**Hand-over after the customer visit: screw-driving robot**

The customer fixes small plastic parts by hand and can't find enough people. They want a free-standing twin-station screw-driving robot on a wheeled cabinet. One operator loads one station while the machine works at the other. We expect to sell 100 a year.

**Work**
- Left- and right-hand ABS parts, one hand per station. The head is 42 x 20 mm and 10 mm high, with two screw holes 24 mm apart. A 14 mm wide bar runs out to a foot 116 mm to the side and 31 mm lower. No clamp marks.
- M2.5 pan-head screws, PH1, non-magnetic stainless, supplied loose. Torque is 0.5 N·m. M2 and M3 will follow, and small parts may be changed for them.
- A screw starts if it arrives within 0.5 mm of its hole.
- At most 5 s per screw.
- Each station carries 15 kg of tooling and work.
- Travel for later jobs: at least 540 mm across, 350 mm front to back and 90 mm vertically.

**Place**
- Floor space is 1,100 x 1,000 mm, with the wheels turned any way. Height is at most 1,550 mm.
- At most 150 kg, so that two people can move it.
- The operator stands; parts are loaded 850 to 1,050 mm above the floor.
- Dry, clean assembly hall, two shifts.
- 220 V single phase, 750 W. Compressed air at 0.6 MPa comes in an 8 mm tube.

**Safety**
- Emergency stop to ISO 13850, within the operator's reach. The tool must not drop when power goes.
- Hands must be kept from moving parts during loading (ISO 12100).

**Cost**
- Factory cost of at most €9,000. A rival offer is close, so this matters.

**Design reasoning**

**1. What the brief asks of each axis**

A station moves about 20 kg: 15 kg of load, about 3 kg of fixture and 2 kg of slide. The tool head should stay near 7 kg. Five seconds per screw leaves about 1 s for travel, so 500 to 600 mm/s is enough if the axes reach it in about 0.1 s. That means 5 m/s², or 100 N at a loaded station.

**2. A fixed bridge over two slides**

- *A bridge that travels over fixed stations* moves about 22 kg and needs both ends driven square over 930 mm. It also passes over the hands of the person loading.
- *One wide slide for both stations* can't be loaded while it works, and it carries over 35 kg.
- *Chosen:* a fixed bridge carries the head across (X) and up and down (Z). Two slides (Y1, Y2), 394 mm apart, bring the work under it. Strokes are 600, 400 and 100 mm.

**3. One belt module, used three times**

Ball screws would reach the speed, but three long screws with nuts and bearings work against the €9,000. A belt module changes stroke by length alone, so X, Y1 and Y2 share their section and most of their pieces.

- An extruded trough, 110 mm wide and 65 mm high with its cover, carries two 15 mm profile rails 70 mm apart. Both seats are milled in one set-up.
- The saddle passes through an 11 mm slot under each edge of the cover. In a clean hall, wipers on the carriages are seal enough.
- The 20-tooth pulley has a 15.9 mm pitch radius. At half its 1.2 N·m the motor alone gives 0.6/0.0159 = 38 N. With a 3:1 gearhead at 93 % it gives 105 N, and 210 N at peak, near standstill.
- Acceleration is 105/20 = 5 m/s² on Y and about 105/9 = 12 m/s² on X, before friction and the motors' own inertia.
- Belt strands at 120 N each load the gearhead shaft with 240 N; it is rated 400 N.
- Rubber buffers, 15 x 20 mm, stand in pairs 2 mm beyond each end of the stroke.

**4. The bridge**

Two milled columns, 25 x 70 mm, hold the beam 367 mm clear of the table.

- *Sideways:* with the feet taken as hinged, the columns give 2 x 3EI/h³ = 2 x 3 x 69,000 x 91,000/422³ = 500 N/mm. At 105 N the beam sways about 0.2 mm while accelerating, and returns at rest.
- *Twist:* the trough is an open section, J about 72,000 mm⁴. With the float pushed fully up, its spring's 36 N and about 13 N of weight act at the bit, 208 mm ahead. They turn mid-span by 5,100 x 428/(26,000 x 72,000) = 1.2 mrad. That is about 0.18 mm at the screw, 157 mm below the beam's middle. A closed tube would be stiffer, but it would need a second extrusion.

**5. A head that can't drop**

Z uses a 16 mm ball screw of 20 mm lead. The rated force is 2π x 0.6 x 0.9/0.020 = 170 N, against under 70 N of weight. That lead runs back by itself, so the motor has a power-off brake. Two 9 mm rails carry the slide. The whole head hangs on two dowels and four screws, undone from behind.

**6. Holding and driving a screw that no magnet holds**

A magnetic bit fails on these screws, so suction holds them. The nozzle's 5.2 mm bore takes the 5 mm head. At 0.6 bar the pull is at most 21 mm² x 0.06 = 1.3 N, far above the screw's weight.

A 0.64 N·m servo motor turns the 4 mm bit directly. Motor, bit and vacuum chamber ride on a 12 mm rail with 15 mm of float, so the bit follows the screw down. The float spring has 79,000 x 1⁴/(8 x 7³ x 17) = 1.7 N/mm and pushes with 10 to 36 N. A proximity switch on the plate behind reads a steel target on the float as driving depth.

**7. Fixtures at standing height**

Slotted posts lift each deck to 917 mm. The blue acetal nest locates the work's head with 0.05 mm of play a side. Two hand toggle clamps per station, cheaper than air clamps, press through rubber tips: 100 N on the bar, 50 N on the foot. The foot rests on a dowel beside the deck. Each fixture leaves its slide whole, by four screws and two dowels. A curved stainless band stands on its outer side.

**8. Cabinet and services**

A frame in 30 x 30 x 2 steel tube weighs 1.8 kg/m and needs machining after welding. Slotted aluminium profile weighs 1.1 kg/m and is sawn, drilled in a few places and screwed. Four 100 kg castors carry 130 kg plus 30 kg of load, 40 kg each on a level floor. A machine on wheels won't always find an even floor. Where one castor lifts, two on a diagonal may take 80 kg each, and 90 kg each if the machine reaches its full 150 kg, which 60 kg castors wouldn't bear.

Drives and supplies sit on one backplate behind the doors. Mains parts lie there too, so each door has a key lock, whose cam turns up behind the top rail. Head cables and the vacuum tube climb a duct behind the left column and run through a drag chain. The spindle's cable and the tube then loop over the head, with slack for Z. The axis motors and the belt modules' home sensors unplug.

A yellow disc, 36 mm across, lies behind the stop button's 27 mm red head, which would otherwise stand on bare steel. The stop button's two contacts hold a safety relay. When it drops out, two contactors in series cut the mains side of the 48 V supply, the drives lose their enable line and the Z brake closes.

**9. Making 100 a year**

No piece pays for a mould or a casting die.

- *Sawn profile:* frame, troughs, covers, Z housing. Rail seats are milled afterwards.
- *Milled 6061:* saddles, end plates, stop bridges, columns, head and fixture plates. Cross holes are drilled in jigs.
- *Sheet:* panels in 1.2 mm steel, laser-cut, folded and powder coated; doors punched for their louvres; floor and backplate galvanised.
- *Turned:* nozzle, bit holder, vacuum chamber and cap.
- *Milled acetal:* nests, clamp pads, feeder stand.
- *Bought:* rails, motors, belts, ball screw, clamps, screw feeder, electrics, air parts, castors, door locks.

**10. Assembly and service**

1. Build the frame head down on a flat bench, leg by leg; fit castors, floor and bearers.
2. Fit the rear panel, the wired backplate, and the table with its feeder.
3. Build the belt modules on the bench; bolt down each Y module, then its fixture.
4. Join beam and columns. Set them on their dowels and bolt them from below while the sides are open.
5. Fit the side panels, Z axis, spindle, chain and harness, then the doors.
6. Test earth, stop and homing. Z homes first.

For service, a key reaches the X belt's tension screws through the left column.

**11. Check against the brief**

| Target | Verdict |
|---|---|
| Load one station while the other works | Met in layout; see hands, below |
| Work held without marks | To be tested |
| 15 kg a station | Met by the guides: about 0.2 kN on four carriages of 11.4 kN each. Not shown at 5 m/s²: that takes 100 N of the 105 rated; friction and the motor's own inertia draw on the 210 N peak, which falls with speed, so the motor's torque at 900 rpm must be checked. Half the acceleration would add 0.1 s a run |
| Travel 540 / 350 / 90 mm | Met: 600 / 400 / 100 |
| 0.5 N·m | Met: 0.64 rated |
| Loose, non-magnetic screws | To be tested; the disc feeder sorts them and suction holds them |
| M2 and M3 later | To be tested; each needs its own nozzle, M2 a smaller bit point, and M3 a wider feeder disc and track |
| Within 0.5 mm | To be tested; beam twist takes about 0.18, play in the nest 0.05 and in the nozzle 0.1, so drives and parts must keep within the other 0.17 |
| 5 s per screw | To be tested; two runs of 0.32 s, 0.8 s to pick and 1.2 s to drive give 2.6 s plus ramps |
| Floor space | To be checked with guards, and with the gates open: without them it is about 1,000 x 895 mm over the mains cord and swung castors, of the 1,100 x 1,000 mm allowed |
| Height 1,550 mm | To be checked with guards: about 1,370 at the cable loop leaves 180 mm for them |
| 150 kg | To be checked with guards: an estimate of 130 without them leaves 20 kg for guards, gates and shutters |
| Loading height | Met: work seat at 935 mm, between 850 and 1,050 |
| 220 V, 750 W | To be worked out, then tested; the supplies can deliver 708 W before losses, which draws over 750 W if they are less than 94 % efficient, so the controller must limit what axes and spindle take together |
| Air, 0.6 MPa in 8 mm tube | Met: push-in union and regulator, both rated 1.0 MPa |
| Two shifts | To be tested, belts first |
| Emergency stop, no drop | Met in circuit, and in reach: about 0.75 m up and 430 mm from the left station's middle, where the guards must leave it free; brake to be tested, at no less than 70 x 0.020/(2π) = 0.22 N·m |
| Hands kept from moving parts | **Missed** |
| €9,000 | Not costed, and the parts list must be priced before release; served by the shared module, belts, hand clamps and no moulds; guards, gates and shutters add to it |

Hands are the main weak spot. There is no guard, and the Z housing has open side slots 16 mm wide. The raised nozzle clears the shut clamps by only 18 mm. I leave the front open for loading, so before release each station must have an interlocked gate there, which opens only on a standing slide and holds it still, and a shutter that keeps hands and head apart meanwhile. Fixed guards must close all else, with an interlocked flap for refilling the feeder. The guards, gates, shutters and feeder flap still have to be worked out, with their interlocks, within the floor space, the height and the 20 kg that are left; the model doesn't have them yet.

The bit also reaches only 65 mm to the right of the right station's middle, 15 mm short of the fixture's edge. The present holes lie well inside that.

design.py (build123d, millimetres) builds the pieces and their assembly, and ends with product, the parts list, where each made piece names the folder of its shop programs. Its other words: bodies: what moves as one, the first standing still; joins: how the copies of a body hold; joints: a tree, each at 0 in the pose drawn; stops: copies that meet at the end of a range; loops: pins that close a linkage; couples: gears, screws, belts and cables; springs: their two ends; cables: drawn only; order: each copy with the way it comes from, and how far; show: about six seconds of the product at work; carries: the load of its use; yearly: how many are made in a year; spec: the ratings, loads, sizes and flows of such a product; drives: what moves each axis; tools: tool points with their payload. Part 1 of 5:

FILE: design.py
"""Twin-station gantry screw-driving robot on a wheeled cabinet: X beam, Z head with a vacuum spindle, two Y slides."""
import math
from contextlib import contextmanager

from build123d import *


# Cabinet
WIDTH, DEPTH = 930, 850
PROFILE = 30  # 30 series, slot 8
SLOT, SLOT_LIP, SLOT_ROOM, SLOT_DEEP, CORE_HOLE = 8.2, 2.1, 16.5, 9, 6.8
CORNER_R, POST_WALL, POST_PORT = 40, 2.5, 20
CASTOR_H, WHEEL_D, WHEEL_W, CASTOR_TRAIL = 100, 75, 25, 28
FOOT_T, FOOT_LEG, RAIL_BOLT, CASTOR_AT = 8, 80, 60, (-5, -5)
TABLE_TOP, TABLE_T = 680, 8
FRAME_LOW, FRAME_TOP = CASTOR_H + FOOT_T, TABLE_TOP - TABLE_T
FRAME_MID, POST_L = (FRAME_LOW + FRAME_TOP) / 2, FRAME_TOP - FRAME_LOW
POST_X, POST_Y = WIDTH / 2 - CORNER_R, DEPTH / 2 - CORNER_R
POST_SLOT = CORNER_R - PROFILE / 2
LONG_RAIL, SIDE_RAIL, OPENING_H = 2 * (POST_X - PROFILE), 2 * (POST_Y - PROFILE), POST_L - 2 * PROFILE
BEARER_X = 150
TIE_T, TIE_REACH, BRACKET, BRACKET_T, BRACKET_HOLE = 3, 72, 28, 3, 18
STRIP_W, STRIP_T = 11, 1
SHEET, PANEL_DEEP, PANEL_SCREW = 1.2, 25, 150
PANEL_PLAY = 1  # a folded, painted panel is this much narrower and lower than its opening
FLOOR_T, FLOOR_INSET = 1.5, 7  # its corners pass the ties, and lie on the foot plates
DOOR_W, DOOR_H, DOOR_DEEP, DOOR_GAP = 391.5, 498, 18, 3
DOOR_X = (DOOR_W + DOOR_GAP) / 2
LOUVRE_L, LOUVRE_W, LOUVRE_H, LOUVRE_PITCH, LOUVRE_ROWS, LOUVRE_X = 72, 12, 5, 43.5, 10, (165, 272.5)
PULL_X, PULL_W, PULL_H, PULL_RIM = 38, 40, 94, 3.5
HINGE_X, HINGE_Z, HINGE_H, HINGE_LEAF, HINGE_T, HINGE_HOLE, HINGE_PITCH = 394, 174, 48, 28, 4, 16, 24
CATCH_X = 40
LOCK_AT, LOCK_DEEP, LOCK_CAM = (80, 230), PROFILE + 1, (32, 14, 2)  # the cam (reach, width, thickness) turns up behind the top rail
BACKING, BACKING_T, BACKING_AT = (60, 110), 3, (-34.5, 17)  # behind each hinge, up to the door's flanges
HOLDERS_Y, HEADER_Y = (-120, 20, 150), -230  # cable holders and the button box's socket, under each bearer
HEADER_W, HEADER_H, HEADER_L, HEADER_EAR, HEADER_DEEP, HEADER_Z = 26, 10, 24, 8, 12, 8

# Left panel: places as (toward the rear, up) from its middle; pockets as (width, height, depth)
FAN_AT, FAN, FAN_T, FAN_PITCH, FAN_BORE, GUARD_T = (237, -87), 92, 25, 82.5, 88, 1.6
INLET_AT, INLET_POCKET, INLET_CUT, INLET_PITCH, INLET_X = (270, -198), (124, 64, 30), (28, 32), 40, -25  # IEC 60320 C14
INLET_DEEP, INLET_TABS, INLET_WAY, SWITCH_DEEP, SWITCH_WAY = 26, ((-7, -7), (7, -7), (0, 7)), 33, 48, (5, 38)
AIR_AT, AIR_POCKET, REGULATOR_PITCH, REGULATOR_Y, AIR_HOLE = (20, -68), (200, 190, 70), 34, 20, (-70, 20)
AIR_HOLE_D, AIR_AXIS, AIR_TUBE_D = 14, 26, 8
UNION_AT, UNION_D, UNION_L, BLANK_AT, BLANK_D = (25, 8), 16, 26, (25, -16), 10  # in the inlet's pocket: toward the rear, down
VALVE_AT, EJECTOR_AT, AIR_UNIT_PITCH, AIR_UNIT_T = (-40, -45), (20, -65), 32, 18  # on the back of the air pocket
MAINS_RUN, MAINS_CLIPS, MAINS_LANE, FLOOR_CLIP_Y, CORD_D = -213, ((90, -60, -210), (-140, -40, 60)), 9, 290, 7
SOCKET_AT, SWITCH_AT, SMALL_POCKET, SMALL_HOLE = (-20, 144), (-305, 205), (76, 64, 30), 22.5
GROMMET_AT, GROMMET_HOLE, GROMMET_BORE = (85, 212), 46, 40
RATING_AT, RATING_PLATE = (-205, 203), (94, 57, 1)

# Backplate and what it carries
BACK_W, BACK_H, BACK_T, BACK_SCREW = 840, 440, 2, 190
DUCT_L, DUCT_W, DUCT_PITCH, DUCT_SCREWS = 760, 50, 20, (-330, 10, 330)
PLUG_EDGE, PLUG_L, EAR, EAR_T = 60, 12, 5, 2
DIN_AT, DIN_L, DIN_SCREW = (-146, -105), 320, 152  # EN 60715 rail, 35 x 7.5
BOARD_AT, BOARD_W, BOARD_H, BOARD_T, BOARD_INSET, STANDOFF = (-330, 110), 130, 90, 1.6, 5, 10
BOARD_INPUTS = {"head": 5, "x home": 3, "y1 home": 3, "left start": 2, "pause": 2, "stopped": 2, "feeder": 3, "right start": 2, "home": 2, "y2 home": 3}  # pins of each plug
BOARD_OUTPUTS, BOARD_ROW, BOARD_PITCH, PIN_PITCH = ("valve", "brake", "beacon"), 34, 16, 2.5  # JST XH plugs
PLUG_WIDTHS = [PIN_PITCH * pins + 4 for pins in BOARD_INPUTS.values()]
BOARD_PLUGS = {**{name: ((sum(PLUG_WIDTHS[:k]) - sum(PLUG_WIDTHS[k + 1:])) / 2, BOARD_ROW) for k, name in enumerate(BOARD_INPUTS)},
               **{name: ((k - 3) * BOARD_PITCH, -BOARD_ROW) for k, name in enumerate(BOARD_OUTPUTS)},
               "fan": (2 * BOARD_PITCH, -BOARD_ROW), "supply": (3 * BOARD_PITCH, -BOARD_ROW), "controller": (0, -4)}
EARTH_AT, EARTH_BAR_AT, EARTH_BAR_L, EARTH_BAR_T, EARTH_WAYS, EARTH_PITCH = (-380, -160), (-150, -190), 100, 8, 9, 8
STUD_FLANGE, WASHER_T = 1, 0.8
STUD_LUG = STUD_FLANGE + WASHER_T
CLINCH_HOLE, STANDOFF_D = 5.4, 4.2  # self-clinching nuts M4 and standoffs M3
CASES = {  # width, height, depth, row above (1) or below (-1) the duct, places along it, turn; the terminals lie at the foot
    "Stepper drive": (34, 102, 76, 1, (-80, -20, 40, 100), 0), "Servo drive": (34, 102, 80, 1, (160,), 0),
    "Controller": (160, 110, 45, 1, (300,), 0), "Mains filter": (50, 65, 32, -1, (-350,), 180),
    "Supply 24 V": (97, 117, 30, -1, (80,), 180), "Supply 48 V": (124, 213, 41, -1, (292,), -90)}
CASE_EARS = {"Stepper drive": ((10, -56), (10, 56)), "Servo drive": ((10, -56), (10, 56)),  # drives of the 118 mm size: 112 apart
             "Controller": ((-86, -40), (-86, 40), (86, -40), (86, 40)), "Mains filter": ((-30, 0), (30, 0))}
CASE_THREADS = {"Supply 24 V": (3, 77, 85, 2), "Supply 48 V": (4, 50, 150, 4)}  # in the base: size, across, along, how far a screw may enter
COVERED = ("Mains filter", "Supply 24 V", "Supply 48 V")
DIN_UNITS = {"Breaker": (36, 70, (-270,)), "Contactor": (45, 80, (-210, -150)), "Safety relay": (22.5, 100, (-100,)), "Terminal row": (80, 45, (-40,))}  # width, depth, places

# Belt modules X, Y1 and Y2: x along the trough from the idler's end, y across, z up from its back
MODULE_W, MODULE_H = 110, 65
X_LENGTH, X_STROKE, X_MOTOR = 856, 600, 820
Y_LENGTH, Y_STROKE, Y_MOTOR = 744, 400, 625
TROUGH_FLOOR, TROUGH_SEAT, TROUGH_LANE, TROUGH_WALL, TROUGH_H = 8, 14, 27, 2, 45  # an 11 mm slot under the cover keeps fingers out
SHOULDER = 2  # the rails' seats are milled this deep into the extrusion, and each rail lies against the shoulder that is left
COVER_T, COVER_LIP, COVER_SCREW = 3, 6, 38
END_T, END_BOLT, END_TAPS, END_SIDE_TAP = 12, 43.5, ((45, 17), (45, 43)), 30
HOME = 90
RAIL_Y, BLOCK_X = 35, 46
SADDLE_L, SADDLE_LOW, SADDLE_T, SADDLE_PLAY = 136, 42, 12, 1
WING_L, WING_IN, WING_OUT, WING_TOP = 80, 56, 67, 67
WING_TAPS, WING_DOWEL = (-32, 2, 32), 17
DATUM_W, DATUM_H = 3, 2.5  # the rib that one row of carriages lies against
IDLER_X, BELT_Z = 40, 25
BELT_PITCH, BELT_W, BELT_BACK, BELT_LAND, BELT_TOOTH, PULLEY_TEETH = 5, 15, 1.17, 0.57, 2, 20  # HTD 5M
PITCH_R = BELT_PITCH * PULLEY_TEETH / (2 * math.pi)
PULLEY_HUB, PULLEY_FACE, PULLEY_FLANGE, PULLEY_HUB_D, PULLEY_RIM = 8, 17, 1.5, 26, 35
IDLER_W, IDLER_SEAT, IDLER_BEARING, SPACER_H = PULLEY_FACE + 2 * PULLEY_FLANGE, 19, 6, 4.45  # two bearings 698
FORK_BACK, FORK_WALL, FORK_W, FORK_GAP, FORK_TOP, DRAW_Y = 8, 12, 28, 21, 41, 10
CARRIER_L, CARRIER_IN, CARRIER_OUT, CARRIER_SCREW, CARRIER_BOLT, GRIP_T = 28, 3, 16.9, 13.2, (8, 9), 2
SENSOR_AT, SENSOR_PITCH, SENSOR_LEAD, FLAG_HOLES = (125, -5), 19, 152, ((29, -12.5), (41, -12.5))
BUFFER_D, BUFFER_H, BUFFER_STUD, BUFFER_AT, RUN_OUT, RAIL_SPARE = 15, 20, 6, (9, 49), 2, 12  # a loaded slide at full speed squeezes a pair by 8
STOP_T, STOP_ARCH, STOP_TOP, STOP_SINK = 20, 36, 58, 12
CLIPS, CLIP_Y, CLIP_REACH, MOTOR_LEAD = (200, 430, 660), 20, 11, 6
SOCKET_L, SOCKET_TAIL, SOCKET_PITCH, SOCKET_FLANGE, MOTOR_PLUG, SENSOR_PLUG = 10, 10, 0.75, 3, 12, 8  # M12 and M8 plugs, IEC 61076-2
Y_BOLTS = (175, 350, 525, 700)
RAILS = {  # width, height, hole pitch, screw, counterbore depth, height over block, gap, block width, length, holes along, across, depth
    15: (15, 15, 60, 4, 5.3, 28, 4.3, 34, 61.4, 26, 26, 5),
    12: (12, 8, 25, 3, 4.5, 13, 3, 27, 34.7, 15, 20, 3.5),
    9: (9, 6.5, 20, 3, 3.5, 10, 2, 20, 40, 16, 15, 3)}
MOTOR, MOTOR_PITCH, MOTOR_PILOT, MOTOR_FLANGE, SHAFT_D, SHAFT_L = 56.4, 47.14, 38.1, 5, 8, 21  # NEMA 23
PILOT_BORE, Z_MOTOR_L, SPINDLE_MOTOR_L, ENCODER_L = 38.2, 101, 62, 12
GEAR_D, GEAR_L, GEAR_PILOT, GEAR_PCD, GEAR_SHAFT, GEAR_SHAFT_L, AXIS_MOTOR_L = 60, 71.5, 40, 52, 14, 35, 147.5  # planetary gearhead, size 60
KEY_W, KEY_L, KEY_PROUD = 5, 25, 2  # DIN 6885 A

# Where the modules stand
STATION_X, Y_FRONT = 197, -356
BEAM_BACK, BEAM_Z = 55, 1102
BEAM_TOP = BEAM_Z + MODULE_W / 2
COLUMN_T, COLUMN_W, COLUMN_Y, COLUMN_BESIDE = 25, 70, 25, 55
COLUMN_DOWEL, COLUMN_PITCH, COLUMN_SINK = 13, 26, 9.5
COLUMN_H, COLUMN_X = BEAM_TOP - TABLE_TOP, (WIDTH - COLUMN_T) / 2
WINDOW_W, WINDOW_H, WINDOW_SILL = 32, 60, 19
RISER_LOW, RISER_L, RISER_W, RISER_DEEP, RISER_LAP, RISER_SCREW = 745, 395, 48, 45, 16, 110
BEACON_REACH, BEACON_H, BEACON_D, BEACON_Y, BEACON_PITCH, BEACON_FOOT = 32, 188, 36, 15, 20, 6
BOX_T, BOX_DEEP, BOX_FRONT, BOX_SLOPE, BOX_FACE, BUTTON_PITCH = 1.5, 52, 46, 23, 40, 33
FACE_W, FACE_H, FACE_T, FACE_SCREWS, BUTTON_D = 104, 36, 1, (96, 24), 19
LINK_PITCH, LINK_H, LINK_W, LINK_TURN, LINKS_STRAIGHT, LINKS_BENT = 33, 26, 45, 30, 13, 6
CHAIN_X, CHAIN_Y, LINK_HOLES = -329, 38, ((12, 10), (21, 10))
LINKS = 2 * LINKS_STRAIGHT + LINKS_BENT
CHAIN_RISE = LINK_PITCH / math.sin(math.radians(LINK_TURN / 2))

# Head: x across, y up from the housing's foot, z forward from its back
HEAD_X, HEAD_LOW, X_PLATE_T = HOME - X_LENGTH / 2, 995, 10
HEAD_BACK = BEAM_BACK - WING_TOP - X_PLATE_T
Z_W, Z_L, Z_DEEP, Z_FLOOR, Z_WALL, Z_WALL_H, Z_CAP, Z_COVER_T, Z_STROKE = 78, 343, 66, 8, 2.5, 42, 8, 1.5, 100
Z_CAP_SCREW, Z_COVER_SCREW = 13, 28
Z_LIFT = 30
Z_BOLTS, Z_DOWELS, TONGUE_W, TONGUE_END = ((10, 27), (10, 197)), (50, 140), 38, 9  # the head comes off whole, from behind
Z_RAIL_X, Z_RAIL_L, Z_HOME, SCREW_Z, Z_SHOULDER = 25, 146, 136, 37, 1
Z_BUFFER_H, Z_BUFFER_X, Z_SOCKETS = 8, (25, 19), (8, -10)
SCREW_D, SCREW_LEAD, SCREW_END, JOURNAL_D = 16, 20, 6, 10
NUT_D, NUT_L, NUT_FLANGE, NUT_FLAT, NUT_T, NUT_PCD = 28, 57, 48, 40, 10, 38  # DIN 69051 flange
NUT_BLOCK_L, NUT_BLOCK_W, NECK_W, NECK_LOW, NECK_TOP, NECK_PITCH = 40, 70, 80, 43, 57, 30
MOUNT_LOW, MOUNT_TOP, MOUNT_W, MOUNT_BOLTS = 174, 232, 58.9, ((24, 187), (24, 210))
THRUST_Y, THRUST_D, THRUST_W, RING_T, RING_PCD, COUPLING_Y, COUPLING_L = 177, 26, 8, 3, 32, 200, 22  # bearings 7000
RING_NIP = 0.3  # the bearings stand proud of their seat, so that the ring clamps them
Z_SENSOR_AT = (-12, 164)  # 1 mm under the ball nut's steel flange
DEPTH_SENSOR_AT, DEPTH_TARGET_AT = (-18, 205), (-18, 185)  # a screw's head passes 1 mm over it
CHEEK_T, CHEEK_TOP, Z_PLATE_T, Z_PLATE_LOW, Z_PLATE_TOP, CHEEK_SCREWS = 6, 70, 8, 60, 240, (75, 150, 225)
Z_FACE = CHEEK_TOP + Z_PLATE_T
FLOAT_RAIL_Y, FLOAT_RAIL_L, FLOAT_BLOCKS, FLOAT = 137, 150, (85, 165), 15
SLIDE_W, SLIDE_T, SLIDE_LOW, SLIDE_TOP = 44, 10, 48, 190
SLIDE_SINK, NUT_BLOCK_SINK = 3, 6.5  # counterbores: the screws end 0.5 short of the floor of the carriages' threads
SLIDE_BACK = Z_FACE + RAILS[12][5]
SLIDE_FACE, BIT_Z = SLIDE_BACK + SLIDE_T, 138
SHELF_TOP, SHELF_T, SHELF_SCREW, NOSE_W, NOSE_T, NOSE_SCREW = 145, 14, 15, 30, 10, 9
SHELF_KEY, SHELF_BORE = 1.5, 39  # both shelves sit in grooves; the motor has play, and is centred by the bit in its bush
SEAT_W, SEAT_T, SEAT_SCREW, STOP_X = 36, 12, 10, 12
HOLDER_LOW, HOLDER_L, HOLDER_D, HOLDER_NOSE, HOLDER_SCREWS = 100, 38, 16, 12, (6.5, 27.5)
BIT_D, BIT_L, BIT_GRIP = 4, 150, SHELF_TOP - SHAFT_L - HOLDER_LOW  # the bit butts on the motor's shaft
CHAMBER_D, CHAMBER_L, CHAMBER_BORE, CHAMBER_ROOM, SPIGOT_D, PORT_Z = 26, 36, 11, 28, 16, 22
CAP_T, CAP_THREAD, CAP_SPIGOT = 7, 12, 7  # M12 x 1
NOZZLE_D, NOZZLE_BORE, NOZZLE_L, NOZZLE_COLLAR, NOZZLE_TRAVEL = 7, 5.2, 50, 2, 8  # for M2.5 pan heads
BUSH_D, BUSH_L, NOZZLE_STEP = 7, 12, (4.9, -24)
TOW_T, TOW_W, TOW_DROP, TOW_SCREW = 3, 76, 36, (22, 265)
VACUUM_AT = (215, 22)  # up and forward, on the housing's left wall
FILTER_D, FILTER_L = 9, 26

# Fixture: x outward, y to the rear, z up from the saddle's wings
FIXTURE_W, FIXTURE_T, BASE_FRONT, BASE_REAR = 160, 10, -106, 84
UPRIGHT_X, UPRIGHT_Y, UPRIGHT_L = 65, -19, 150
DECK_FRONT, DECK_REAR, DECK_TOP = -38, 74, UPRIGHT_L + 2 * FIXTURE_T
NEST_W, NEST_H, NEST_SEAT, NEST_WALL, NEST_FRONT, NEST_REAR, NEST_CHEEK, NEST_LEAD_IN, NEST_PLAY = 90, 28, 18, 23, -5, 27, 11, 1.5, 0.05
NEST_DOWELS, NEST_SCREWS = ((26, 20),), ((-20, -24), (30, 6))
WORK_AT, WORK_L, WORK_W, WORK_BAR, WORK_PITCH = (-20, -24), 42, 20, 14, 24
WORK_FOOT_W, WORK_FOOT_T, ANVIL_L = 12, 4, 24
PAD_L, PAD_W, PAD_T, FINGER, FINGER_H, SPINDLE_NUT = 76, 34, 12, 16, 21, 13
TIP_D, TIP_H, TIP_SEAT, TIP_SINK, PAD_TIPS = 10, 5, 12, 3.5, 14  # rubber tips, each squeezed 0.5 to give 50 N
NEST_CLAMP_Y, SIDE_CLAMP_AT, CLAMP_RISER_W = 36, (66, -21), 32
ARM_PIN, HANDLE_PIN, KNEE_PIN, LINK_PIN = (0, 16), (-4, 27), (-21.5, 13.5), (-30, 8)  # the knee lies just past centre, on the base
CLAMP_REACH, CLAMP_SWING, CLAMP_HOLES = 30, 143, ((-15, 9.5), (-31, 9.5), (-15, -9.5), (-31, -9.5))
OUTRIGGER_LOW, OUTRIGGER_L, OUTRIGGER_H, OUTRIGGER_FOOT, OUTRIGGER_SCREW = 133, 52, 32, 8, -9
BAND_T, BAND_W, BAND_TAIL_W, BAND_FRONT, BAND_ROOT = 1.5, 45, 22, -59, 108
BAND_RUNS, BAND_BENDS = (22, 70, 30), ((200, 54), (-25, 60))  # straights; angle and inside radius between them
BAND_WINDOWS, BAND_SCREWS = ((40, 14, 2), (70, 16, 2), (100, 11, 5), (128, 11, 5)), ((116, -27), (127, -27))  # angle, size, corner
BAND_SLOT = (30, 6)

# Feeder and its stand
FEEDER_W, FEEDER_L, FEEDER_H, FEEDER_STEP, FEEDER_NOSE, FEEDER_FRONT, FEEDER_SCREWS = 145, 215, 167, 82, 58, -172, (60, 170)
TRAY_W, TRAY_L, TRAY_T, TRAY_LIP, TRAY_LOW = 158, 232, 20, 9, 798
LEG_T, LEG_L, LEG_X, LEG_Y, LEG_SCREW, LEG_SLOT, TOE_L, TOE_H = 16, 160, 66, -35, 50, 6, 16, 12
LID_L, LID_Y = 112, 130
TRAY_Y, PICK_Y = FEEDER_FRONT + FEEDER_L / 2, HEAD_BACK - BIT_Z
FEEDER_LEAD_Y, BOX_LEAD_Y = 85, -390

PRESS = 0.02  # by this much the reamed seat of a dowel (m6) or bush is under size; that of an idler's bearings by half (N7)
SLIP = 0.03  # and by this much over size where a piece is lifted off its dowels

# Metric screws: pitch, tap drill, clearance hole, counterbore, cap head, button head, key
METRIC = {3: (0.5, 2.5, 3.4, 6.5, 5.5, 5.7, 2.5), 4: (0.7, 3.3, 4.5, 8.5, 7, 7.6, 3), 5: (0.8, 4.2, 5.5, 10, 8.5, 9.5, 4),
          6: (1, 5, 6.6, 11, 10, 10.5, 5), 8: (1.25, 6.8, 9, 15, 13, 14, 6)}

PX, NX, PY, NY, PZ, NZ = (1, 0, 0), (-1, 0, 0), (0, 1, 0), (0, -1, 0), (0, 0, 1), (0, 0, -1)
BOTH = (-1, 1)
CUT = Mode.SUBTRACT
STAND, HANG = (Align.CENTER, Align.CENTER, Align.MIN), (Align.CENTER, Align.CENTER, Align.MAX)


# ---------------------------------------------------------------- features

def spot(point, way=PZ, along=None):
    """A place on a face whose outward normal is way."""
    return Plane(point, x_dir=along or (PY if abs(Vector(way).X) > 0.9 else PX), z_dir=way).location


def spots(points, way=PZ, along=None):
    return [spot(point, way, along) for point in points]


def square(x_pitch, y_pitch, z=0, at=(0, 0)):
    return [(at[0] + i * x_pitch / 2, at[1] + j * y_pitch / 2, z) for i in BOTH for j in BOTH]


def mirrored(points, z):
    return [(side * x, y, z) for x, y in points for side in BOTH]


def block(x0, x1, y0, y1, z0, z1, mode=Mode.ADD):
    with Locations(((x0 + x1) / 2, (y0 + y1) / 2, (z0 + z1) / 2)):
        Box(abs(x1 - x0), abs(y1 - y0), abs(z1 - z0), mode=mode)


def pad(width, height, corner, thick, at=(0, 0, 0), way=PZ, mode=Mode.ADD):
    """A boss or window with round corners."""
    with BuildSketch(Plane(spot(at, way))) as outline:
        RectangleRounded(width, height, corner)
    extrude(outline.sketch, thick, dir=way, mode=mode)


def prism(points, thick, plane=Plane.XY, corner=0, mode=Mode.ADD):
    with BuildSketch(plane) as outline:
        Polygon(*points, align=None)
        if corner:
            fillet(outline.vertices(), corner)
    extrude(outline.sketch, thick, dir=plane.z_dir, mode=mode)


def boss(d, length, at=(0, 0, 0), way=PZ, mode=Mode.ADD):
    with Locations(spot(at, way)):
        Cylinder(d / 2, length, align=STAND, mode=mode)


def hexagon(flats, length, z=0, mode=Mode.ADD):
    with BuildSketch(Plane.XY.offset(z)) as outline:
        RegularPolygon(flats / 2, 6, major_radius=False)
    extrude(outline.sketch, length, mode=mode)


def turned(*points):
    """Revolves a half section of (diameter, z) about z."""
    with BuildSketch(Plane.XZ) as half:
        Polygon(*[(d / 2, z) for d, z in points], align=None)
    revolve(half.sketch, Axis.Z)


def drill(places, d, depth):
    with Locations(*places):
        Cylinder(d / 2, depth, align=HANG, mode=CUT)


def tap(places, size, depth):
    """Blind threads, drilled two pitches deeper."""
    drill(places, size, depth)
    drill(places, METRIC[size][1], depth + 2 * METRIC[size][0])


def clearance(places, size, depth):
    drill(places, METRIC[size][2], depth)


def counterbore(places, size, depth, sink=None):
    clearance(places, size, depth)
    drill(places, METRIC[size][3], sink or size + 0.5)


def countersink(places, size, depth):
    """For ISO 10642 heads, 2.24 d across."""
    clearance(places, size, depth)
    with Locations(*places):
        Cone(0.5 * size, 1.12 * size, 0.62 * size, align=HANG, mode=CUT)


def lead_in(places, d, size=0.5):
    with Locations(*places):
        Cone(d / 2 - size, d / 2 + size, 2 * size, align=HANG, mode=CUT)


def dowel_holes(places, d, depth):
    drill(places, d, depth)
    lead_in(places, d)


def hole_and_slot(places, depth):
    """For two 6 mm dowels: the first hole locates, and the slot, which points at it, keeps the piece from turning."""
    first, second = places
    dowel_holes([first], 6 + SLIP, depth)
    with BuildSketch(Plane(second.position, x_dir=second.position - first.position, z_dir=Plane(second).z_dir)) as slot:
        SlotCenterToCenter(2, 6 + SLIP)
    extrude(slot.sketch, -depth, mode=CUT)


def fold(edge, out, up, span, leg, thick, angle=90, radius=None):
    """A bend and its leg, from the middle of a sheet's edge on the bend's outer side. Gives the next edge and its ways."""
    outer = (radius or thick) + thick
    plane = Plane(edge, x_dir=out, z_dir=Vector(out).cross(Vector(up)))

    def on_arc(r, a):
        return Vector(r * math.sin(math.radians(a)), outer - r * math.cos(math.radians(a)))

    ahead = Vector(1, 0).rotate(Axis.Z, angle)
    with BuildSketch(plane) as section:
        with BuildLine():
            for r in (outer, outer - thick):
                ThreePointArc(on_arc(r, 0), on_arc(r, angle / 2), on_arc(r, angle))
            Line((0, 0), (0, thick))
            Polyline(on_arc(outer, angle), on_arc(outer, angle) + ahead * leg, on_arc(outer - thick, angle) + ahead * leg, on_arc(outer - thick, angle))
        make_face()
    extrude(section.sketch, span / 2, both=True)
    hinge = Axis((0, 0, 0), plane.z_dir)
    return plane.from_local_coords(on_arc(outer, angle) + ahead * leg), Vector(out).rotate(hinge, angle), Vector(up).rotate(hinge, angle)


def tray(width, height, deep, thick):
    """A sheet on z = 0 with four flanges; outside sizes."""
    x, y = width / 2 - 2 * thick, height / 2 - 2 * thick
    block(-x, x, -y, y, 0, thick)
    for side in BOTH:
        fold((side * x, 0, 0), (side, 0, 0), PZ, 2 * y, deep - 2 * thick, thick)
        fold((0, side * y, 0), (0, side, 0), PZ, 2 * x, deep - 2 * thick, thick)


# ---------------------------------------------------------------- cabinet

POST_CELLS = [(-PROFILE / 2, POST_SLOT), (POST_SLOT, -PROFILE / 2)]
TABLE_CORNERS = square(2 * (POST_X + POST_PORT), 2 * (POST_Y + POST_PORT))
TABLE_ACROSS = [(0, side * (DEPTH - PROFILE) / 2, 0) for side in BOTH]
TABLE_ALONG = square(WIDTH - PROFILE, 2 * COLUMN_BESIDE, 0, (0, COLUMN_Y)) + square(2 * BEARER_X, 300)
COLUMN_BOLT = COLUMN_X - (WIDTH - PROFILE) / 2  # over the side rail's slot
COLUMN_BOLTS = [COLUMN_Y + k * COLUMN_PITCH for k in (-1, 0, 1)]
EXHAUST_AT = (AIR_POCKET[2] + SHEET + STUD_LUG + AIR_UNIT_T / 2 - WIDTH / 2, AIR_AT[0] + EJECTOR_AT[0])
FLOOR_CLIP_AT = (DIN_UNITS["Breaker"][2][0] + MAINS_LANE, FLOOR_CLIP_Y)


def profile_section():
    half = PROFILE / 2
    flank = [(SLOT / 2, half), (SLOT / 2, half - SLOT_LIP), (SLOT_ROOM / 2, half - SLOT_LIP), (SLOT_ROOM / 2, half - 4.8), (4, half - SLOT_DEEP)]
    with BuildSketch() as section:
        Rectangle(PROFILE, PROFILE)
        with PolarLocations(0, 4):
            Polygon(*flank[::-1], *[(-x, y) for x, y in flank], align=None, mode=CUT)
        Circle(CORE_HOLE / 2, mode=CUT)
    return section.sketch


def make_rail(length):
    with BuildPart() as rail:
        with BuildSketch() as section:
            add(profile_section())
            fillet(section.vertices().sort_by_distance((0, 0, 0))[-4:], 1.5)
        extrude(amount=length / 2, both=True)
    return rail.part


def make_long_rail():
    return make_rail(LONG_RAIL)


def make_side_rail():
    return make_rail(SIDE_RAIL)


def make_bridge_rail():
    """The upper side rail; a column's three bolts pass through it from +y, its underside."""
    with BuildPart() as rail:
        add(make_side_rail())
        counterbore(spots([(0, PROFILE / 2, z) for z in COLUMN_BOLTS], PY), 6, PROFILE, COLUMN_SINK)
    return rail.part


def make_corner_post():
    with BuildPart() as post:
        with BuildSketch():
            Circle(CORNER_R)
            Circle(CORNER_R - POST_WALL, mode=CUT)
            Circle(CORNER_R - PROFILE + POST_WALL)
            Rectangle(2 * CORNER_R - POST_WALL, POST_WALL, rotation=45)  # web
            Circle(CORNER_R - PROFILE, mode=CUT)
            Rectangle(CORNER_R, CORNER_R, align=Align.MIN, mode=Mode.INTERSECT)
            with Locations((POST_PORT, POST_PORT)):
                Circle(6.5)
                Circle(CORE_HOLE / 2, mode=CUT)
            cell = profile_section()
            with Locations(*POST_CELLS):
                add(cell)
        extrude(amount=POST_L)
        drill(spots([(x, y, 0) for x, y in POST_CELLS], NZ), 8, 20)
        drill([spot((POST_PORT, POST_PORT, POST_L))], 8, 20)
    return post.part


def make_strip(length):
    """Slot cover: its barbs snap behind the lips."""
    leg = SLOT / 2 - 0.05
    side = [(STRIP_W / 2, STRIP_T), (STRIP_W / 2, 0), (leg, 0), (leg, -SLOT_LIP - 0.05), (leg + 0.45, -SLOT_LIP - 0.05), (leg, -4.5), (leg - STRIP_T, -4.5), (leg - STRIP_T, 0)]
    with BuildPart() as strip:
        prism(side + [(-y, z) for y, z in side[::-1]], length, Plane.YZ.offset(-length / 2))
    return strip.part


def make_long_strip():
    return make_strip(LONG_RAIL)


def make_side_strip():
    return make_strip(SIDE_RAIL)


def make_post_strip():
    return make_strip(POST_L)


def make_middle_strip():
    return make_strip(2 * HINGE_Z - HINGE_H)


def make_short_strip():
    return make_strip((POST_L - HINGE_H) / 2 - HINGE_Z)


def make_foot_plate():
    with BuildPart() as plate:
        with BuildSketch() as outline:
            Polygon((CORNER_R, CORNER_R), (-FOOT_LEG, CORNER_R), (-FOOT_LEG, -5), (-5, -FOOT_LEG), (CORNER_R, -FOOT_LEG), align=None)
            fillet(outline.vertices().sort_by_distance((CORNER_R, CORNER_R, 0))[0], CORNER_R)
            offset(amount=-3)
        extrude(amount=FOOT_T)
        drill([spot((*CASTOR_AT, FOOT_T))], 12, FOOT_T)  # M12 for the castor's stem
        countersink(spots([(x, y, 0) for x, y in POST_CELLS], NZ), 8, FOOT_T)
        clearance(spots([(-RAIL_BOLT, POST_SLOT, 0), (POST_SLOT, -RAIL_BOLT, 0)], NZ), 5, FOOT_T)
    return plate.part


def make_corner_tie():
    inner = CORNER_R - PROFILE
    with BuildPart() as tie:
        block(-TIE_REACH, -1, inner - TIE_T, inner, -14, 14)
        fold((-1, inner, 0), PX, NY, 28, TIE_REACH - 1, TIE_T, radius=inner + 1 - TIE_T)
        for s in (-PROFILE / 2, -RAIL_BOLT):
            clearance([spot((s, inner, 0), PY), spot((inner, s, 0), PX)], 5, TIE_T)
    return tie.part


def make_floor():
    x, y = WIDTH / 2 - PROFILE, DEPTH / 2 - PROFILE
    long, short = (2 * (post - TIE_REACH - 2) for post in (POST_X, POST_Y))
    with BuildPart() as floor:
        for inset, across, along in ((FLOOR_INSET, SIDE_RAIL, LONG_RAIL), (2 * FLOOR_T, short, long)):
            Box(2 * (x - inset), across, FLOOR_T, align=STAND)
            Box(along, 2 * (y - inset), FLOOR_T, align=STAND)
        for side in BOTH:
            fold((side * (x - 2 * FLOOR_T), 0, 0), (side, 0, 0), PZ, short, PANEL_DEEP - 2 * FLOOR_T, FLOOR_T)
            fold((0, side * (y - 2 * FLOOR_T), 0), (0, side, 0), PZ, long, PANEL_DEEP - 2 * FLOOR_T, FLOOR_T)
            clearance([spot((side * x, 0, PROFILE / 2), (side, 0, 0)), spot((0, side * y, PROFILE / 2), (0, side, 0))], 5, FLOOR_T)
        boss(UNION_D + 0.5, FLOOR_T, (*EXHAUST_AT, 0), mode=CUT)
        clearance([spot((*FLOOR_CLIP_AT, FLOOR_T))], 4, FLOOR_T)
    return floor.part


def make_table():
    with BuildPart() as table:
        pad(WIDTH, DEPTH, CORNER_R, TABLE_T, way=NZ)
        countersink(spots(TABLE_CORNERS), 8, TABLE_T)
        countersink(spots(TABLE_ACROSS + TABLE_ALONG), 6, TABLE_T)
        for side in BOTH:
            x = side * STATION_X
            pad(GEAR_D + 4, GEAR_D + 4, 6, TABLE_T, (x, Y_FRONT + Y_MOTOR, 0), NZ, CUT)  # the motor hangs through
            drill(spots([(x, Y_FRONT + s, 0) for s in Y_BOLTS]), 5, TABLE_T)
            pad(84, 20, 7, TABLE_T, (x, BOX_LEAD_Y + 10, 0), NZ, CUT)  # the button box's plug passes
            drill([spot((x - SENSOR_AT[1], Y_FRONT + SENSOR_LEAD, 0))], 22, TABLE_T)  # the home sensor's socket
        clearance(spots(mirrored([(COLUMN_X - COLUMN_BOLT, y) for y in COLUMN_BOLTS], 0)), 6, TABLE_T)
        hole_and_slot(spots(mirrored([(COLUMN_X, COLUMN_Y + COLUMN_DOWEL)], 0)), TABLE_T)
        drill([spot((0, FEEDER_LEAD_Y, 0))], 10, TABLE_T)
        lead_in([spot((0, FEEDER_LEAD_Y, 0))], 10, 1)
        with BuildSketch():
            with Locations(*TOE_SCREWS):
                SlotCenterToCenter(LEG_SLOT, METRIC[5][2], rotation=90)  # the feeder is set onto the bit's line
        extrude(amount=-TABLE_T, mode=CUT)
    return table.part


def make_panel(width):
    """About the middle of its opening; it stands on the lower rail."""
    height = OPENING_H - PANEL_PLAY
    with BuildPart() as folded:
        tray(width - PANEL_PLAY, height, PANEL_DEEP, SHEET)
        for x, y, z in square(2 * PANEL_SCREW, height, PROFILE / 2):
            clearance([spot((x, y, z), (0, y, 0))], 5, SHEET)
    with BuildPart() as panel:
        with Locations((0, -PANEL_PLAY / 2)):
            add(folded.part)
    return panel.part


def make_right_panel():
    return make_panel(SIDE_RAIL)


def make_rear_panel():
    return make_panel(LONG_RAIL)


def make_left_panel():
    with BuildPart() as panel:
        add(make_panel(SIDE_RAIL))
        for at, (width, height, _) in ((INLET_AT, INLET_POCKET), (AIR_AT, AIR_POCKET), (SOCKET_AT, SMALL_POCKET), (SWITCH_AT, SMALL_POCKET)):
            pad(width - 3 * SHEET, height - 3 * SHEET, 2, SHEET, (*at, 0), mode=CUT)
        boss(FAN_BORE, SHEET, (*FAN_AT, 0), mode=CUT)
        clearance(spots(square(FAN_PITCH, FAN_PITCH, SHEET, FAN_AT)), 4, SHEET)
        boss(GROMMET_HOLE, SHEET, (*GROMMET_AT, 0), mode=CUT)
    return panel.part


def make_inlet_pocket():
    with BuildPart() as pocket:
        tray(*INLET_POCKET, SHEET)
        pad(*INLET_CUT, 2, SHEET, (INLET_X, 0, 0), mode=CUT)
        clearance(spots([(INLET_X + side * INLET_PITCH / 2, 0, SHEET) for side in BOTH]), 3, SHEET)
        boss(UNION_D + 0.5, SHEET, (*UNION_AT, 0), mode=CUT)
        boss(BLANK_D, SHEET, (*BLANK_AT, 0), mode=CUT)
    return pocket.part


AIR_HOLES = [spot((AIR_HOLE[0], -AIR_HOLE[1], SHEET)), spot((AIR_POCKET[0] / 2 - SHEET, -REGULATOR_Y, SHEET + AIR_AXIS), NX)]


def make_air_pocket():
    with BuildPart() as pocket:
        tray(*AIR_POCKET, SHEET)
        clearance(spots([(side * REGULATOR_PITCH / 2, -REGULATOR_Y, SHEET) for side in BOTH]), 4, SHEET)
        drill(AIR_HOLES, AIR_HOLE_D, SHEET)
    return pocket.part


def make_small_pocket():
    with BuildPart() as pocket:
        tray(*SMALL_POCKET, SHEET)
        boss(SMALL_HOLE, SHEET, mode=CUT)
    return pocket.part


def make_rating_plate():
    with BuildPart() as plate:
        pad(*RATING_PLATE[:2], 3, RATING_PLATE[2])
    return plate.part


def louvre_places(side):
    return [(side * (x - DOOR_X), (row - (LOUVRE_ROWS - 1) / 2) * LOUVRE_PITCH) for x in LOUVRE_X for row in range(LOUVRE_ROWS)]


def make_door(side):
    """Its face lies on z = 0; the louvres stand out, open downward."""
    with BuildPart() as hood:
        prism([(-LOUVRE_W / 2, 0), (LOUVRE_W / 2, 0), (-LOUVRE_W / 2, LOUVRE_H)], LOUVRE_L, Plane.YZ.offset(-LOUVRE_L / 2))
        prism([(-LOUVRE_L / 2, 0), (LOUVRE_L / 2, 0), (0, LOUVRE_L / 2)], LOUVRE_W, Plane.XZ.offset(-LOUVRE_W / 2), mode=Mode.INTERSECT)
    with BuildPart() as door:
        tray(DOOR_W, DOOR_H, DOOR_DEEP, SHEET)
        mirror(about=Plane.XY, mode=Mode.REPLACE)
        with Locations(*louvre_places(side)):
            add(hood.part)
            with Locations((0, 0, -SHEET)):
                add(hood.part, mode=CUT)
        pad(PULL_W, PULL_H, 3, SHEET, (side * (PULL_X - DOOR_X), 0, 0), NZ, CUT)
        hinge = side * (HINGE_X - HINGE_HOLE - DOOR_X)
        clearance(spots([(hinge, i * HINGE_Z + j * HINGE_PITCH / 2, 0) for i in BOTH for j in BOTH]), 5, SHEET)
        drill([spot((side * (LOCK_AT[0] - DOOR_X), LOCK_AT[1], 0))], BUTTON_D + 0.2, SHEET)
    return door.part


def make_left_door():
    return make_door(-1)


def make_right_door():
    return make_door(1)


def make_hinge_backing():
    with BuildPart() as backing:
        pad(*BACKING, 3, BACKING_T, (*BACKING_AT, -BACKING_T / 2))
        clearance(spots([(-HINGE_HOLE, j * HINGE_PITCH / 2, BACKING_T / 2) for j in BOTH]), 5, BACKING_T)
    return backing.part


def case_places(name):
    """Each case stands as near to the duct as the others."""
    width, height, _, row, places, turn = CASES[name]
    return [Pos(x, row * (PLUG_EDGE + (width / 2 if turn % 180 else PLUG_L + height / 2))) * Rot(0, 0, turn) for x in places]


def case_threads(name):
    return square(*CASE_THREADS[name][1:3], 0, (0, -PLUG_L / 2))


CASE_SCREWS = [place * Pos(*ear) for name, ears in CASE_EARS.items() for place in case_places(name) for ear in ears]
DIN_SCREWS = [Pos(DIN_AT[0] + side * DIN_SCREW, DIN_AT[1]) for side in BOTH]
BAR_SCREWS = [Pos(side * (EARTH_BAR_L / 2 - 5), 0) for side in BOTH]
CLINCHED = CASE_SCREWS + DIN_SCREWS + [Pos(x, 0) for x in DUCT_SCREWS] + [Pos(*EARTH_AT)] + [Pos(*EARTH_BAR_AT) * place for place in BAR_SCREWS]
BOARD_HOLES = square(BOARD_W - 2 * BOARD_INSET, BOARD_H - 2 * BOARD_INSET)
BACK_HOLES = square(LONG_RAIL + PROFILE, 2 * BACK_SCREW)


def make_backplate():
    with BuildPart() as plate:
        pad(BACK_W, BACK_H, 5, BACK_T, way=NZ)
        clearance(spots(BACK_HOLES), 5, BACK_T)
        drill(CLINCHED, CLINCH_HOLE, BACK_T)
        for name, (size, *_) in CASE_THREADS.items():
            clearance([place * Pos(*hole) for place in case_places(name) for hole in case_threads(name)], size, BACK_T)
        drill([Pos(*BOARD_AT) * Pos(*hole) for hole in BOARD_HOLES], STANDOFF_D, BACK_T)
    return plate.part


def make_interface_board():
    with BuildPart() as board:
        Box(BOARD_W, BOARD_H, BOARD_T, align=STAND)
        drill(spots(BOARD_HOLES, NZ), 3.2, BOARD_T)
    return board.part


# ---------------------------------------------------------------- belt modules

def rail_holes(size, length):
    pitch = RAILS[size][2]
    count = int((length - 15) // pitch) + 1
    return [(k - (count - 1) / 2) * pitch for k in range(count)]


def module_rail(stroke):
    """Middle and length of a module's rails."""
    return HOME + stroke / 2, stroke + 2 * (BLOCK_X + RAIL_SPARE) + math.ceil(RAILS[15][8])


def far_stop(stroke):
    """The face of the stop bridge."""
    return HOME + stroke + RUN_OUT + SADDLE_L / 2 + BUFFER_H


def on_wings(along, z):
    return [(x, side * (WING_IN + WING_OUT) / 2, z) for x in along for side in BOTH]


BLOCK_SCREWS = [hole for x, y, _ in square(2 * BLOCK_X, 2 * RAIL_Y) for hole in square(*RAILS[15][9:11], SADDLE_LOW + SADDLE_T, (x, y))]
CARRIER_BOLTS = [(side * CARRIER_BOLT[0], CARRIER_BOLT[1], SADDLE_LOW + SADDLE_T) for side in BOTH]
GRIP_SCREWS = spots([(0, CARRIER_OUT, BELT_Z + side * CARRIER_SCREW) for side in BOTH], PY)
BUFFER_SEATS = spots([(0, side * BUFFER_AT[0], BUFFER_AT[1]) for side in BOTH], PX)
STOP_SCREWS = spots([(-STOP_T / 2, side * RAIL_Y, STOP_TOP) for side in BOTH])
GEAR_SCREWS = list(PolarLocations(GEAR_PCD / 2, 4, 45))
RAIL_EDGE = RAIL_Y + RAILS[15][0] / 2


def make_trough_profile(length):
    """As it is extruded."""
    half, land = MODULE_W / 2, TROUGH_SEAT + SHOULDER
    side = [(half, 0), (half, TROUGH_H), (half - TROUGH_WALL, TROUGH_H), (half - TROUGH_WALL, land), (TROUGH_LANE, land), (TROUGH_LANE, TROUGH_FLOOR)]
    with BuildPart() as profile:
        with BuildSketch(Plane.YZ):
            Polygon(*side, *[(-y, z) for y, z in side[::-1]], align=None)
            with Locations(*[(j * half, z) for j in BOTH for z in (14, 24, 34)]):
                Rectangle(0.8, 3, mode=CUT)  # flutes along both sides
        extrude(amount=length)
    return profile.part


def make_trough(length, stroke, motor):
    middle, rail = module_rail(stroke)
    with BuildPart() as trough:
        add(make_trough_profile(length))
        block(0, length, -RAIL_EDGE, RAIL_EDGE, TROUGH_SEAT, TROUGH_H, CUT)  # both seats and shoulders, milled in one set-up
        drill(spots([(middle + x, j * RAIL_Y, TROUGH_SEAT) for x in rail_holes(15, rail) for j in BOTH]), 4, TROUGH_SEAT)
        drill(spots([(far_stop(stroke) + STOP_T / 2, j * RAIL_Y, TROUGH_SEAT) for j in BOTH]), 6, TROUGH_SEAT)
        boss(GEAR_PILOT + 0.1, TROUGH_FLOOR, (motor, 0, 0), mode=CUT)
        clearance([Pos(motor, 0, TROUGH_FLOOR) * place for place in GEAR_SCREWS], 5, TROUGH_FLOOR)
        drill(spots([(SENSOR_AT[0] + j * SENSOR_PITCH / 2, SENSOR_AT[1], TROUGH_FLOOR) for j in BOTH]), 3, TROUGH_FLOOR)
        drill([spot((SENSOR_LEAD, SENSOR_AT[1], TROUGH_FLOOR))], SOCKET_TAIL, TROUGH_FLOOR)  # M10 x 0.75 for the sensor's socket
        for x, way in ((0, NX), (length, PX)):
            tap(spots([(x, j * END_BOLT, TROUGH_SEAT / 2) for j in BOTH], way), 6, 13)
    return trough.part


def make_x_beam():
    with BuildPart() as beam:
        add(make_trough(X_LENGTH, X_STROKE, X_MOTOR))
        tap(spots([(X_LENGTH / 2 + CHAIN_X + x, MODULE_W / 2, BEAM_BACK - CHAIN_Y - y) for x, y in LINK_HOLES], PY), 3, 8)
        drill(spots([(x, CLIP_Y, TROUGH_FLOOR) for x in CLIPS]), 4, TROUGH_FLOOR)
    return beam.part


def make_y_trough():
    with BuildPart() as trough:
        add(make_trough(Y_LENGTH, Y_STROKE, Y_MOTOR))
        countersink(spots([(x, 0, TROUGH_FLOOR) for x in Y_BOLTS]), 5, TROUGH_FLOOR)
    return trough.part


def cover_screws(length, beyond):
    """beyond: how far the cover runs on past each end plate."""
    return spots(square(length + (2 * END_T + beyond if beyond else END_T), 2 * COVER_SCREW, MODULE_H, (length / 2, 0)))


def make_cover(length, beyond=0):
    with BuildPart() as cover:
        with BuildSketch(Plane.YZ.offset(-END_T - beyond)):
            with Locations((0, MODULE_H - COVER_T - COVER_LIP)):
                Rectangle(MODULE_W, COVER_T + COVER_LIP, align=(Align.CENTER, Align.MIN))
                Rectangle(MODULE_W - 2 * TROUGH_WALL, COVER_LIP, align=(Align.CENTER, Align.MIN), mode=CUT)
            with Locations(*[(j * y, MODULE_H) for j in BOTH for y in (46, 50)]):
                Rectangle(1, 0.8, mode=CUT)  # fine lines along both edges
        extrude(amount=length + 2 * (END_T + beyond))
        for x in (-END_T - beyond, length + END_T) if beyond else ():
            block(x, x + beyond, -MODULE_W, MODULE_W, 0, MODULE_H - COVER_T, CUT)  # it lies flat on the columns
        countersink(cover_screws(length, beyond), 3, COVER_T)
    return cover.part


def make_x_cover():
    return make_cover(X_LENGTH, COLUMN_T)


def make_y_cover():
    return make_cover(Y_LENGTH)


def make_end_plate():
    top = MODULE_H - COVER_T
    with BuildPart() as plate:
        block(-END_T, 0, -MODULE_W / 2, MODULE_W / 2, 0, top)
        chamfer(plate.edges().filter_by(Axis.X).group_by(Axis.Z)[-1], 9)  # room for the cover's lips
        counterbore(spots([(-END_T, j * END_BOLT, TROUGH_SEAT / 2) for j in BOTH], NX), 6, END_T)
        counterbore(spots([(-END_T, j * DRAW_Y, BELT_Z) for j in BOTH], NX), 4, END_T)
        drill([spot((-END_T, 0, BELT_Z), NX)] + BUFFER_SEATS, 4, END_T)
        drill(spots([(-END_T, j * y, z) for y, z in END_TAPS for j in BOTH], NX), 5, END_T)
        tap(spots([(-END_T / 2, j * COVER_SCREW, top) for j in BOTH]), 3, 8)
        tap([spot((-END_T / 2, j * MODULE_W / 2, END_SIDE_TAP), (0, j, 0)) for j in BOTH], 3, 8)
    return plate.part


def make_stop_bridge():  # it carries the far buffers over the belt
    with BuildPart() as bridge:
        block(-STOP_T, 0, 0.1 - RAIL_EDGE, RAIL_EDGE - 0.1, TROUGH_SEAT, STOP_TOP)
        pad(2 * TROUGH_LANE, 2 * STOP_ARCH, 6.5, STOP_T, way=NX, mode=CUT)
        counterbore(STOP_SCREWS, 6, STOP_TOP, STOP_SINK)
        tap(BUFFER_SEATS, 4, BUFFER_STUD + 2)
    return bridge.part


def make_saddle():
    with BuildPart() as saddle:
        with BuildSketch(Plane.XY.offset(SADDLE_LOW)) as outline:
            Rectangle(SADDLE_L, MODULE_W)
            Rectangle(WING_L, 2 * WING_OUT)
            fillet([v for v in outline.vertices() if abs(v.Y) < WING_IN], 5.5)
        extrude(amount=SADDLE_T)
        for side in BOTH:
            block(-WING_L / 2, WING_L / 2, side * WING_IN, side * WING_OUT, SADDLE_LOW, WING_TOP)
            block(-SADDLE_L, SADDLE_L, side * (MODULE_W / 2 - TROUGH_WALL - SADDLE_PLAY), side * WING_OUT, SADDLE_LOW, TROUGH_H + SADDLE_PLAY, CUT)  # over the trough's wall
        datum = RAIL_Y - RAILS[15][7] / 2
        for x in (-BLOCK_X, BLOCK_X):
            block(x - 10, x + 10, datum - DATUM_W, datum, SADDLE_LOW - DATUM_H, SADDLE_LOW)
        counterbore(spots(BLOCK_SCREWS + CARRIER_BOLTS), 4, SADDLE_T)
        drill(spots([(x, y, SADDLE_LOW) for x, y in FLAG_HOLES], NZ), 3, SADDLE_T)
        tap(spots(on_wings(WING_TAPS, WING_TOP)), 5, 14)
        dowel_holes(spots(on_wings([WING_DOWEL], WING_TOP)), 6 - PRESS, WING_TOP)
    return saddle.part


def make_belt_carrier():
    land = PITCH_R - BELT_LAND
    with BuildPart() as carrier:
        block(-CARRIER_L / 2, CARRIER_L / 2, CARRIER_IN, CARRIER_OUT, TROUGH_FLOOR + 0.7, SADDLE_LOW)
        block(-CARRIER_L / 2, CARRIER_L / 2, land, CARRIER_OUT, BELT_Z - 8, BELT_Z + 8, CUT)
        with BuildSketch(Plane.XZ.offset(-CARRIER_OUT)):
            with Locations((0, BELT_Z)), GridLocations(BELT_PITCH, 1, 5, 1):
                SlotCenterToCenter(BELT_W + 0.5, 3.6, rotation=90)  # five teeth lie in these
        extrude(amount=CARRIER_OUT - land + BELT_TOOTH + 0.1, mode=CUT)
        drill(GRIP_SCREWS, 3, CARRIER_OUT - CARRIER_IN)
        tap(spots([(x, y, SADDLE_LOW) for x, y, _ in CARRIER_BOLTS]), 4, 10)
    return carrier.part


def make_belt_grip():
    with BuildPart() as grip:
        pad(CARRIER_L, 32.6, 2, GRIP_T)
        clearance(spots([(0, side * CARRIER_SCREW, GRIP_T) for side in BOTH]), 3, GRIP_T)
    return grip.part

def make_idler_fork():
    with BuildPart() as fork:
        block(FORK_BACK - IDLER_X, 12, -FORK_W / 2, FORK_W / 2, TROUGH_FLOOR, FORK_TOP)
        block(FORK_BACK + FORK_WALL - IDLER_X, 12, -FORK_W / 2, FORK_W / 2, BELT_Z - FORK_GAP / 2, BELT_Z + FORK_GAP / 2, CUT)
        drill([spot((0, 0, FORK_TOP))], SHAFT_D - PRESS, FORK_TOP)
        lead_in([spot((0, 0, FORK_TOP))], SHAFT_D - PRESS)
        drill(spots([(FORK_BACK - IDLER_X, j * DRAW_Y, BELT_Z) for j in BOTH], NX), 4, FORK_WALL)
    return fork.part


SPACER_D, SPACER_BORE = 11, SHAFT_D + 0.2


def make_idler_spacer():
    with BuildPart() as spacer:
        boss(SPACER_D, SPACER_H)
        boss(SPACER_BORE, SPACER_H, mode=CUT)
    return spacer.part


def make_home_flag():
    middle, edge = SENSOR_AT[0] - HOME, SENSOR_AT[1] - 1.5 * SHEET
    with BuildPart() as flag:
        block(middle - 11, middle + 11, -17, edge, -SHEET, 0)
        fold((middle, edge, 0), PY, NZ, 22, 21, SHEET)
        clearance(spots([(x, y, 0) for x, y in FLAG_HOLES]), 3, SHEET)
    return flag.part


def box_face():
    """The middle of the button box's sloping top."""
    bend, r = math.radians(90 - BOX_SLOPE), 2 * BOX_T
    return Pos(0, r * (1 - math.cos(bend)), BOX_FRONT + r * math.sin(bend)) * Rot(BOX_SLOPE, 0, 0) * Pos(0, BOX_FACE / 2)


BUTTONS = [Pos(k * BUTTON_PITCH, 0) for k in (-1, 0, 1)]
FACE_HOLES = square(*FACE_SCREWS) + square(BUTTON_PITCH, FACE_SCREWS[1])
BOX_SCREWS = [spot((j * (MODULE_W / 2 + BOX_T), BOX_DEEP + END_T / 2, END_SIDE_TAP), (j, 0, 0)) for j in BOTH]


def make_button_box():
    half, reach, rise = MODULE_W / 2 - BOX_T, BOX_DEEP + END_T, math.tan(math.radians(BOX_SLOPE))
    with BuildPart() as box:
        block(-half, half, 0, BOX_T, 0, BOX_FRONT)
        ridge = fold((0, 0, BOX_FRONT), PZ, PY, 2 * half, BOX_FACE, BOX_T, 90 - BOX_SLOPE)
        top = fold(*ridge, 2 * half, 11.5, BOX_T, BOX_SLOPE)[0].Z
        with Locations(box_face()):
            Box(MODULE_W + 2 * BOX_T, BOX_FACE - 6, BOX_T, align=HANG)  # the face lies on both sides, which take a blow on the stop
        under = (box_face() * Pos(0, 0, -BOX_T - 0.1)).position
        for side in BOTH:
            fold((side * half, 0, BOX_FRONT / 2), (side, 0, 0), PY, BOX_FRONT, reach - 2 * BOX_T, BOX_T)
            gable = [(4.5, BOX_FRONT), (reach, BOX_FRONT), (reach, top), (38, top), *[(y, under.Z + (y - under.Y) * rise) for y in (38, 4.5)]]
            prism(gable, side * BOX_T, Plane.YZ.offset(side * MODULE_W / 2))
        drill([box_face() * place for place in BUTTONS], BUTTON_D + 0.2, BOX_T)
        clearance([box_face() * Pos(*hole) for hole in FACE_HOLES], 3, BOX_T)
        clearance(BOX_SCREWS, 3, BOX_T)
    return box.part


def make_stop_background():
    """The yellow disc under the stop button's bezel; the heads of the button plate's screws lie in its notches."""
    with BuildPart() as background:
        boss(FACE_H, FACE_T)
        boss(BUTTON_D + 0.2, FACE_T, mode=CUT)
        drill(spots([(x - BUTTON_PITCH, y, FACE_T) for x, y, _ in FACE_HOLES if x > 0]), METRIC[3][3], FACE_T)
    return background.part


def make_button_plate():
    with BuildPart() as plate:
        pad(FACE_W, FACE_H, 2, FACE_T)
        drill([place * Pos(0, 0, FACE_T) for place in BUTTONS], BUTTON_D + 0.2, FACE_T)
        clearance(spots(FACE_HOLES, NZ), 3, FACE_T)
    return plate.part


# ---------------------------------------------------------------- bridge

COLUMN_SCREWS = spots([(-COLUMN_T / 2, BEAM_BACK - COLUMN_Y - z, BEAM_Z - TABLE_TOP + j * y) for y, z in END_TAPS for j in BOTH], NX)
RISER_AT = Pos(-COLUMN_T / 2, COLUMN_W / 2, RISER_LOW - TABLE_TOP + RISER_L / 2)
RISER_SCREWS = spots([(0, -RISER_LAP / 2, j * RISER_SCREW) for j in BOTH], NX)
BEACON_SCREWS = spots([(0, BEACON_Y + j * BEACON_PITCH / 2, COLUMN_H) for j in BOTH])


def column_dowel(side):
    return spot((0, -side * COLUMN_DOWEL, 0), NZ)


def make_column(side):
    """Its outer face looks toward -x, and its front toward side * y."""
    front = side * (COLUMN_W / 2 - COVER_T)
    with BuildPart() as column:
        Box(COLUMN_T, COLUMN_W, COLUMN_H, align=STAND)
        pad(WINDOW_W, WINDOW_H, 6, COLUMN_T, (-COLUMN_T / 2, 0, WINDOW_SILL + WINDOW_H / 2), PX, CUT)
        block(-COLUMN_T, COLUMN_T, front, side * COLUMN_W, COLUMN_H - MODULE_W - 0.5, COLUMN_H, CUT)  # rebate for the beam's cover
        tap(spots([(0, front, BEAM_Z - TABLE_TOP + j * COVER_SCREW) for j in BOTH], (0, side, 0)), 3, 8)
        clearance([spot((COLUMN_BOLT, 0, 0), NZ)], 6, WINDOW_SILL)
        tap(spots([(COLUMN_BOLT, j * COLUMN_PITCH, 0) for j in BOTH], NZ), 6, 19)
        dowel_holes([column_dowel(side)], 6 - PRESS, 14)
        with Locations(column_dowel(side) * Pos(0, 0, -14)):
            Cone(0, (6 - PRESS) / 2, 1.8, align=HANG, mode=CUT)  # the drill's point
        counterbore(COLUMN_SCREWS, 5, COLUMN_T)
    return column.part


def make_right_column():
    return make_column(1)


def make_left_column():
    with BuildPart() as column:
        add(make_column(-1))
        keys = [(-COLUMN_T / 2, BEAM_BACK - COLUMN_Y - BELT_Z, BEAM_Z - TABLE_TOP + k * DRAW_Y) for k in (-1, 0, 1)]
        drill(spots(keys, NX), 7, COLUMN_T)  # a key reaches the belt's tension screws
        tap([RISER_AT * place for place in RISER_SCREWS] + BEACON_SCREWS, 4, 9)
    return column.part


def make_cable_riser():
    with BuildPart() as riser:
        block(-SHEET, 0, -RISER_LAP, RISER_DEEP - 2 * SHEET, -RISER_L / 2, RISER_L / 2)
        web = fold((-SHEET, RISER_DEEP - 2 * SHEET, 0), PY, PX, RISER_L, RISER_W - 4 * SHEET, SHEET)
        fold(*web, RISER_L, RISER_DEEP - 3 * SHEET, SHEET)
        clearance([place * Pos(0, 0, SHEET) for place in RISER_SCREWS], 4, SHEET)
    return riser.part
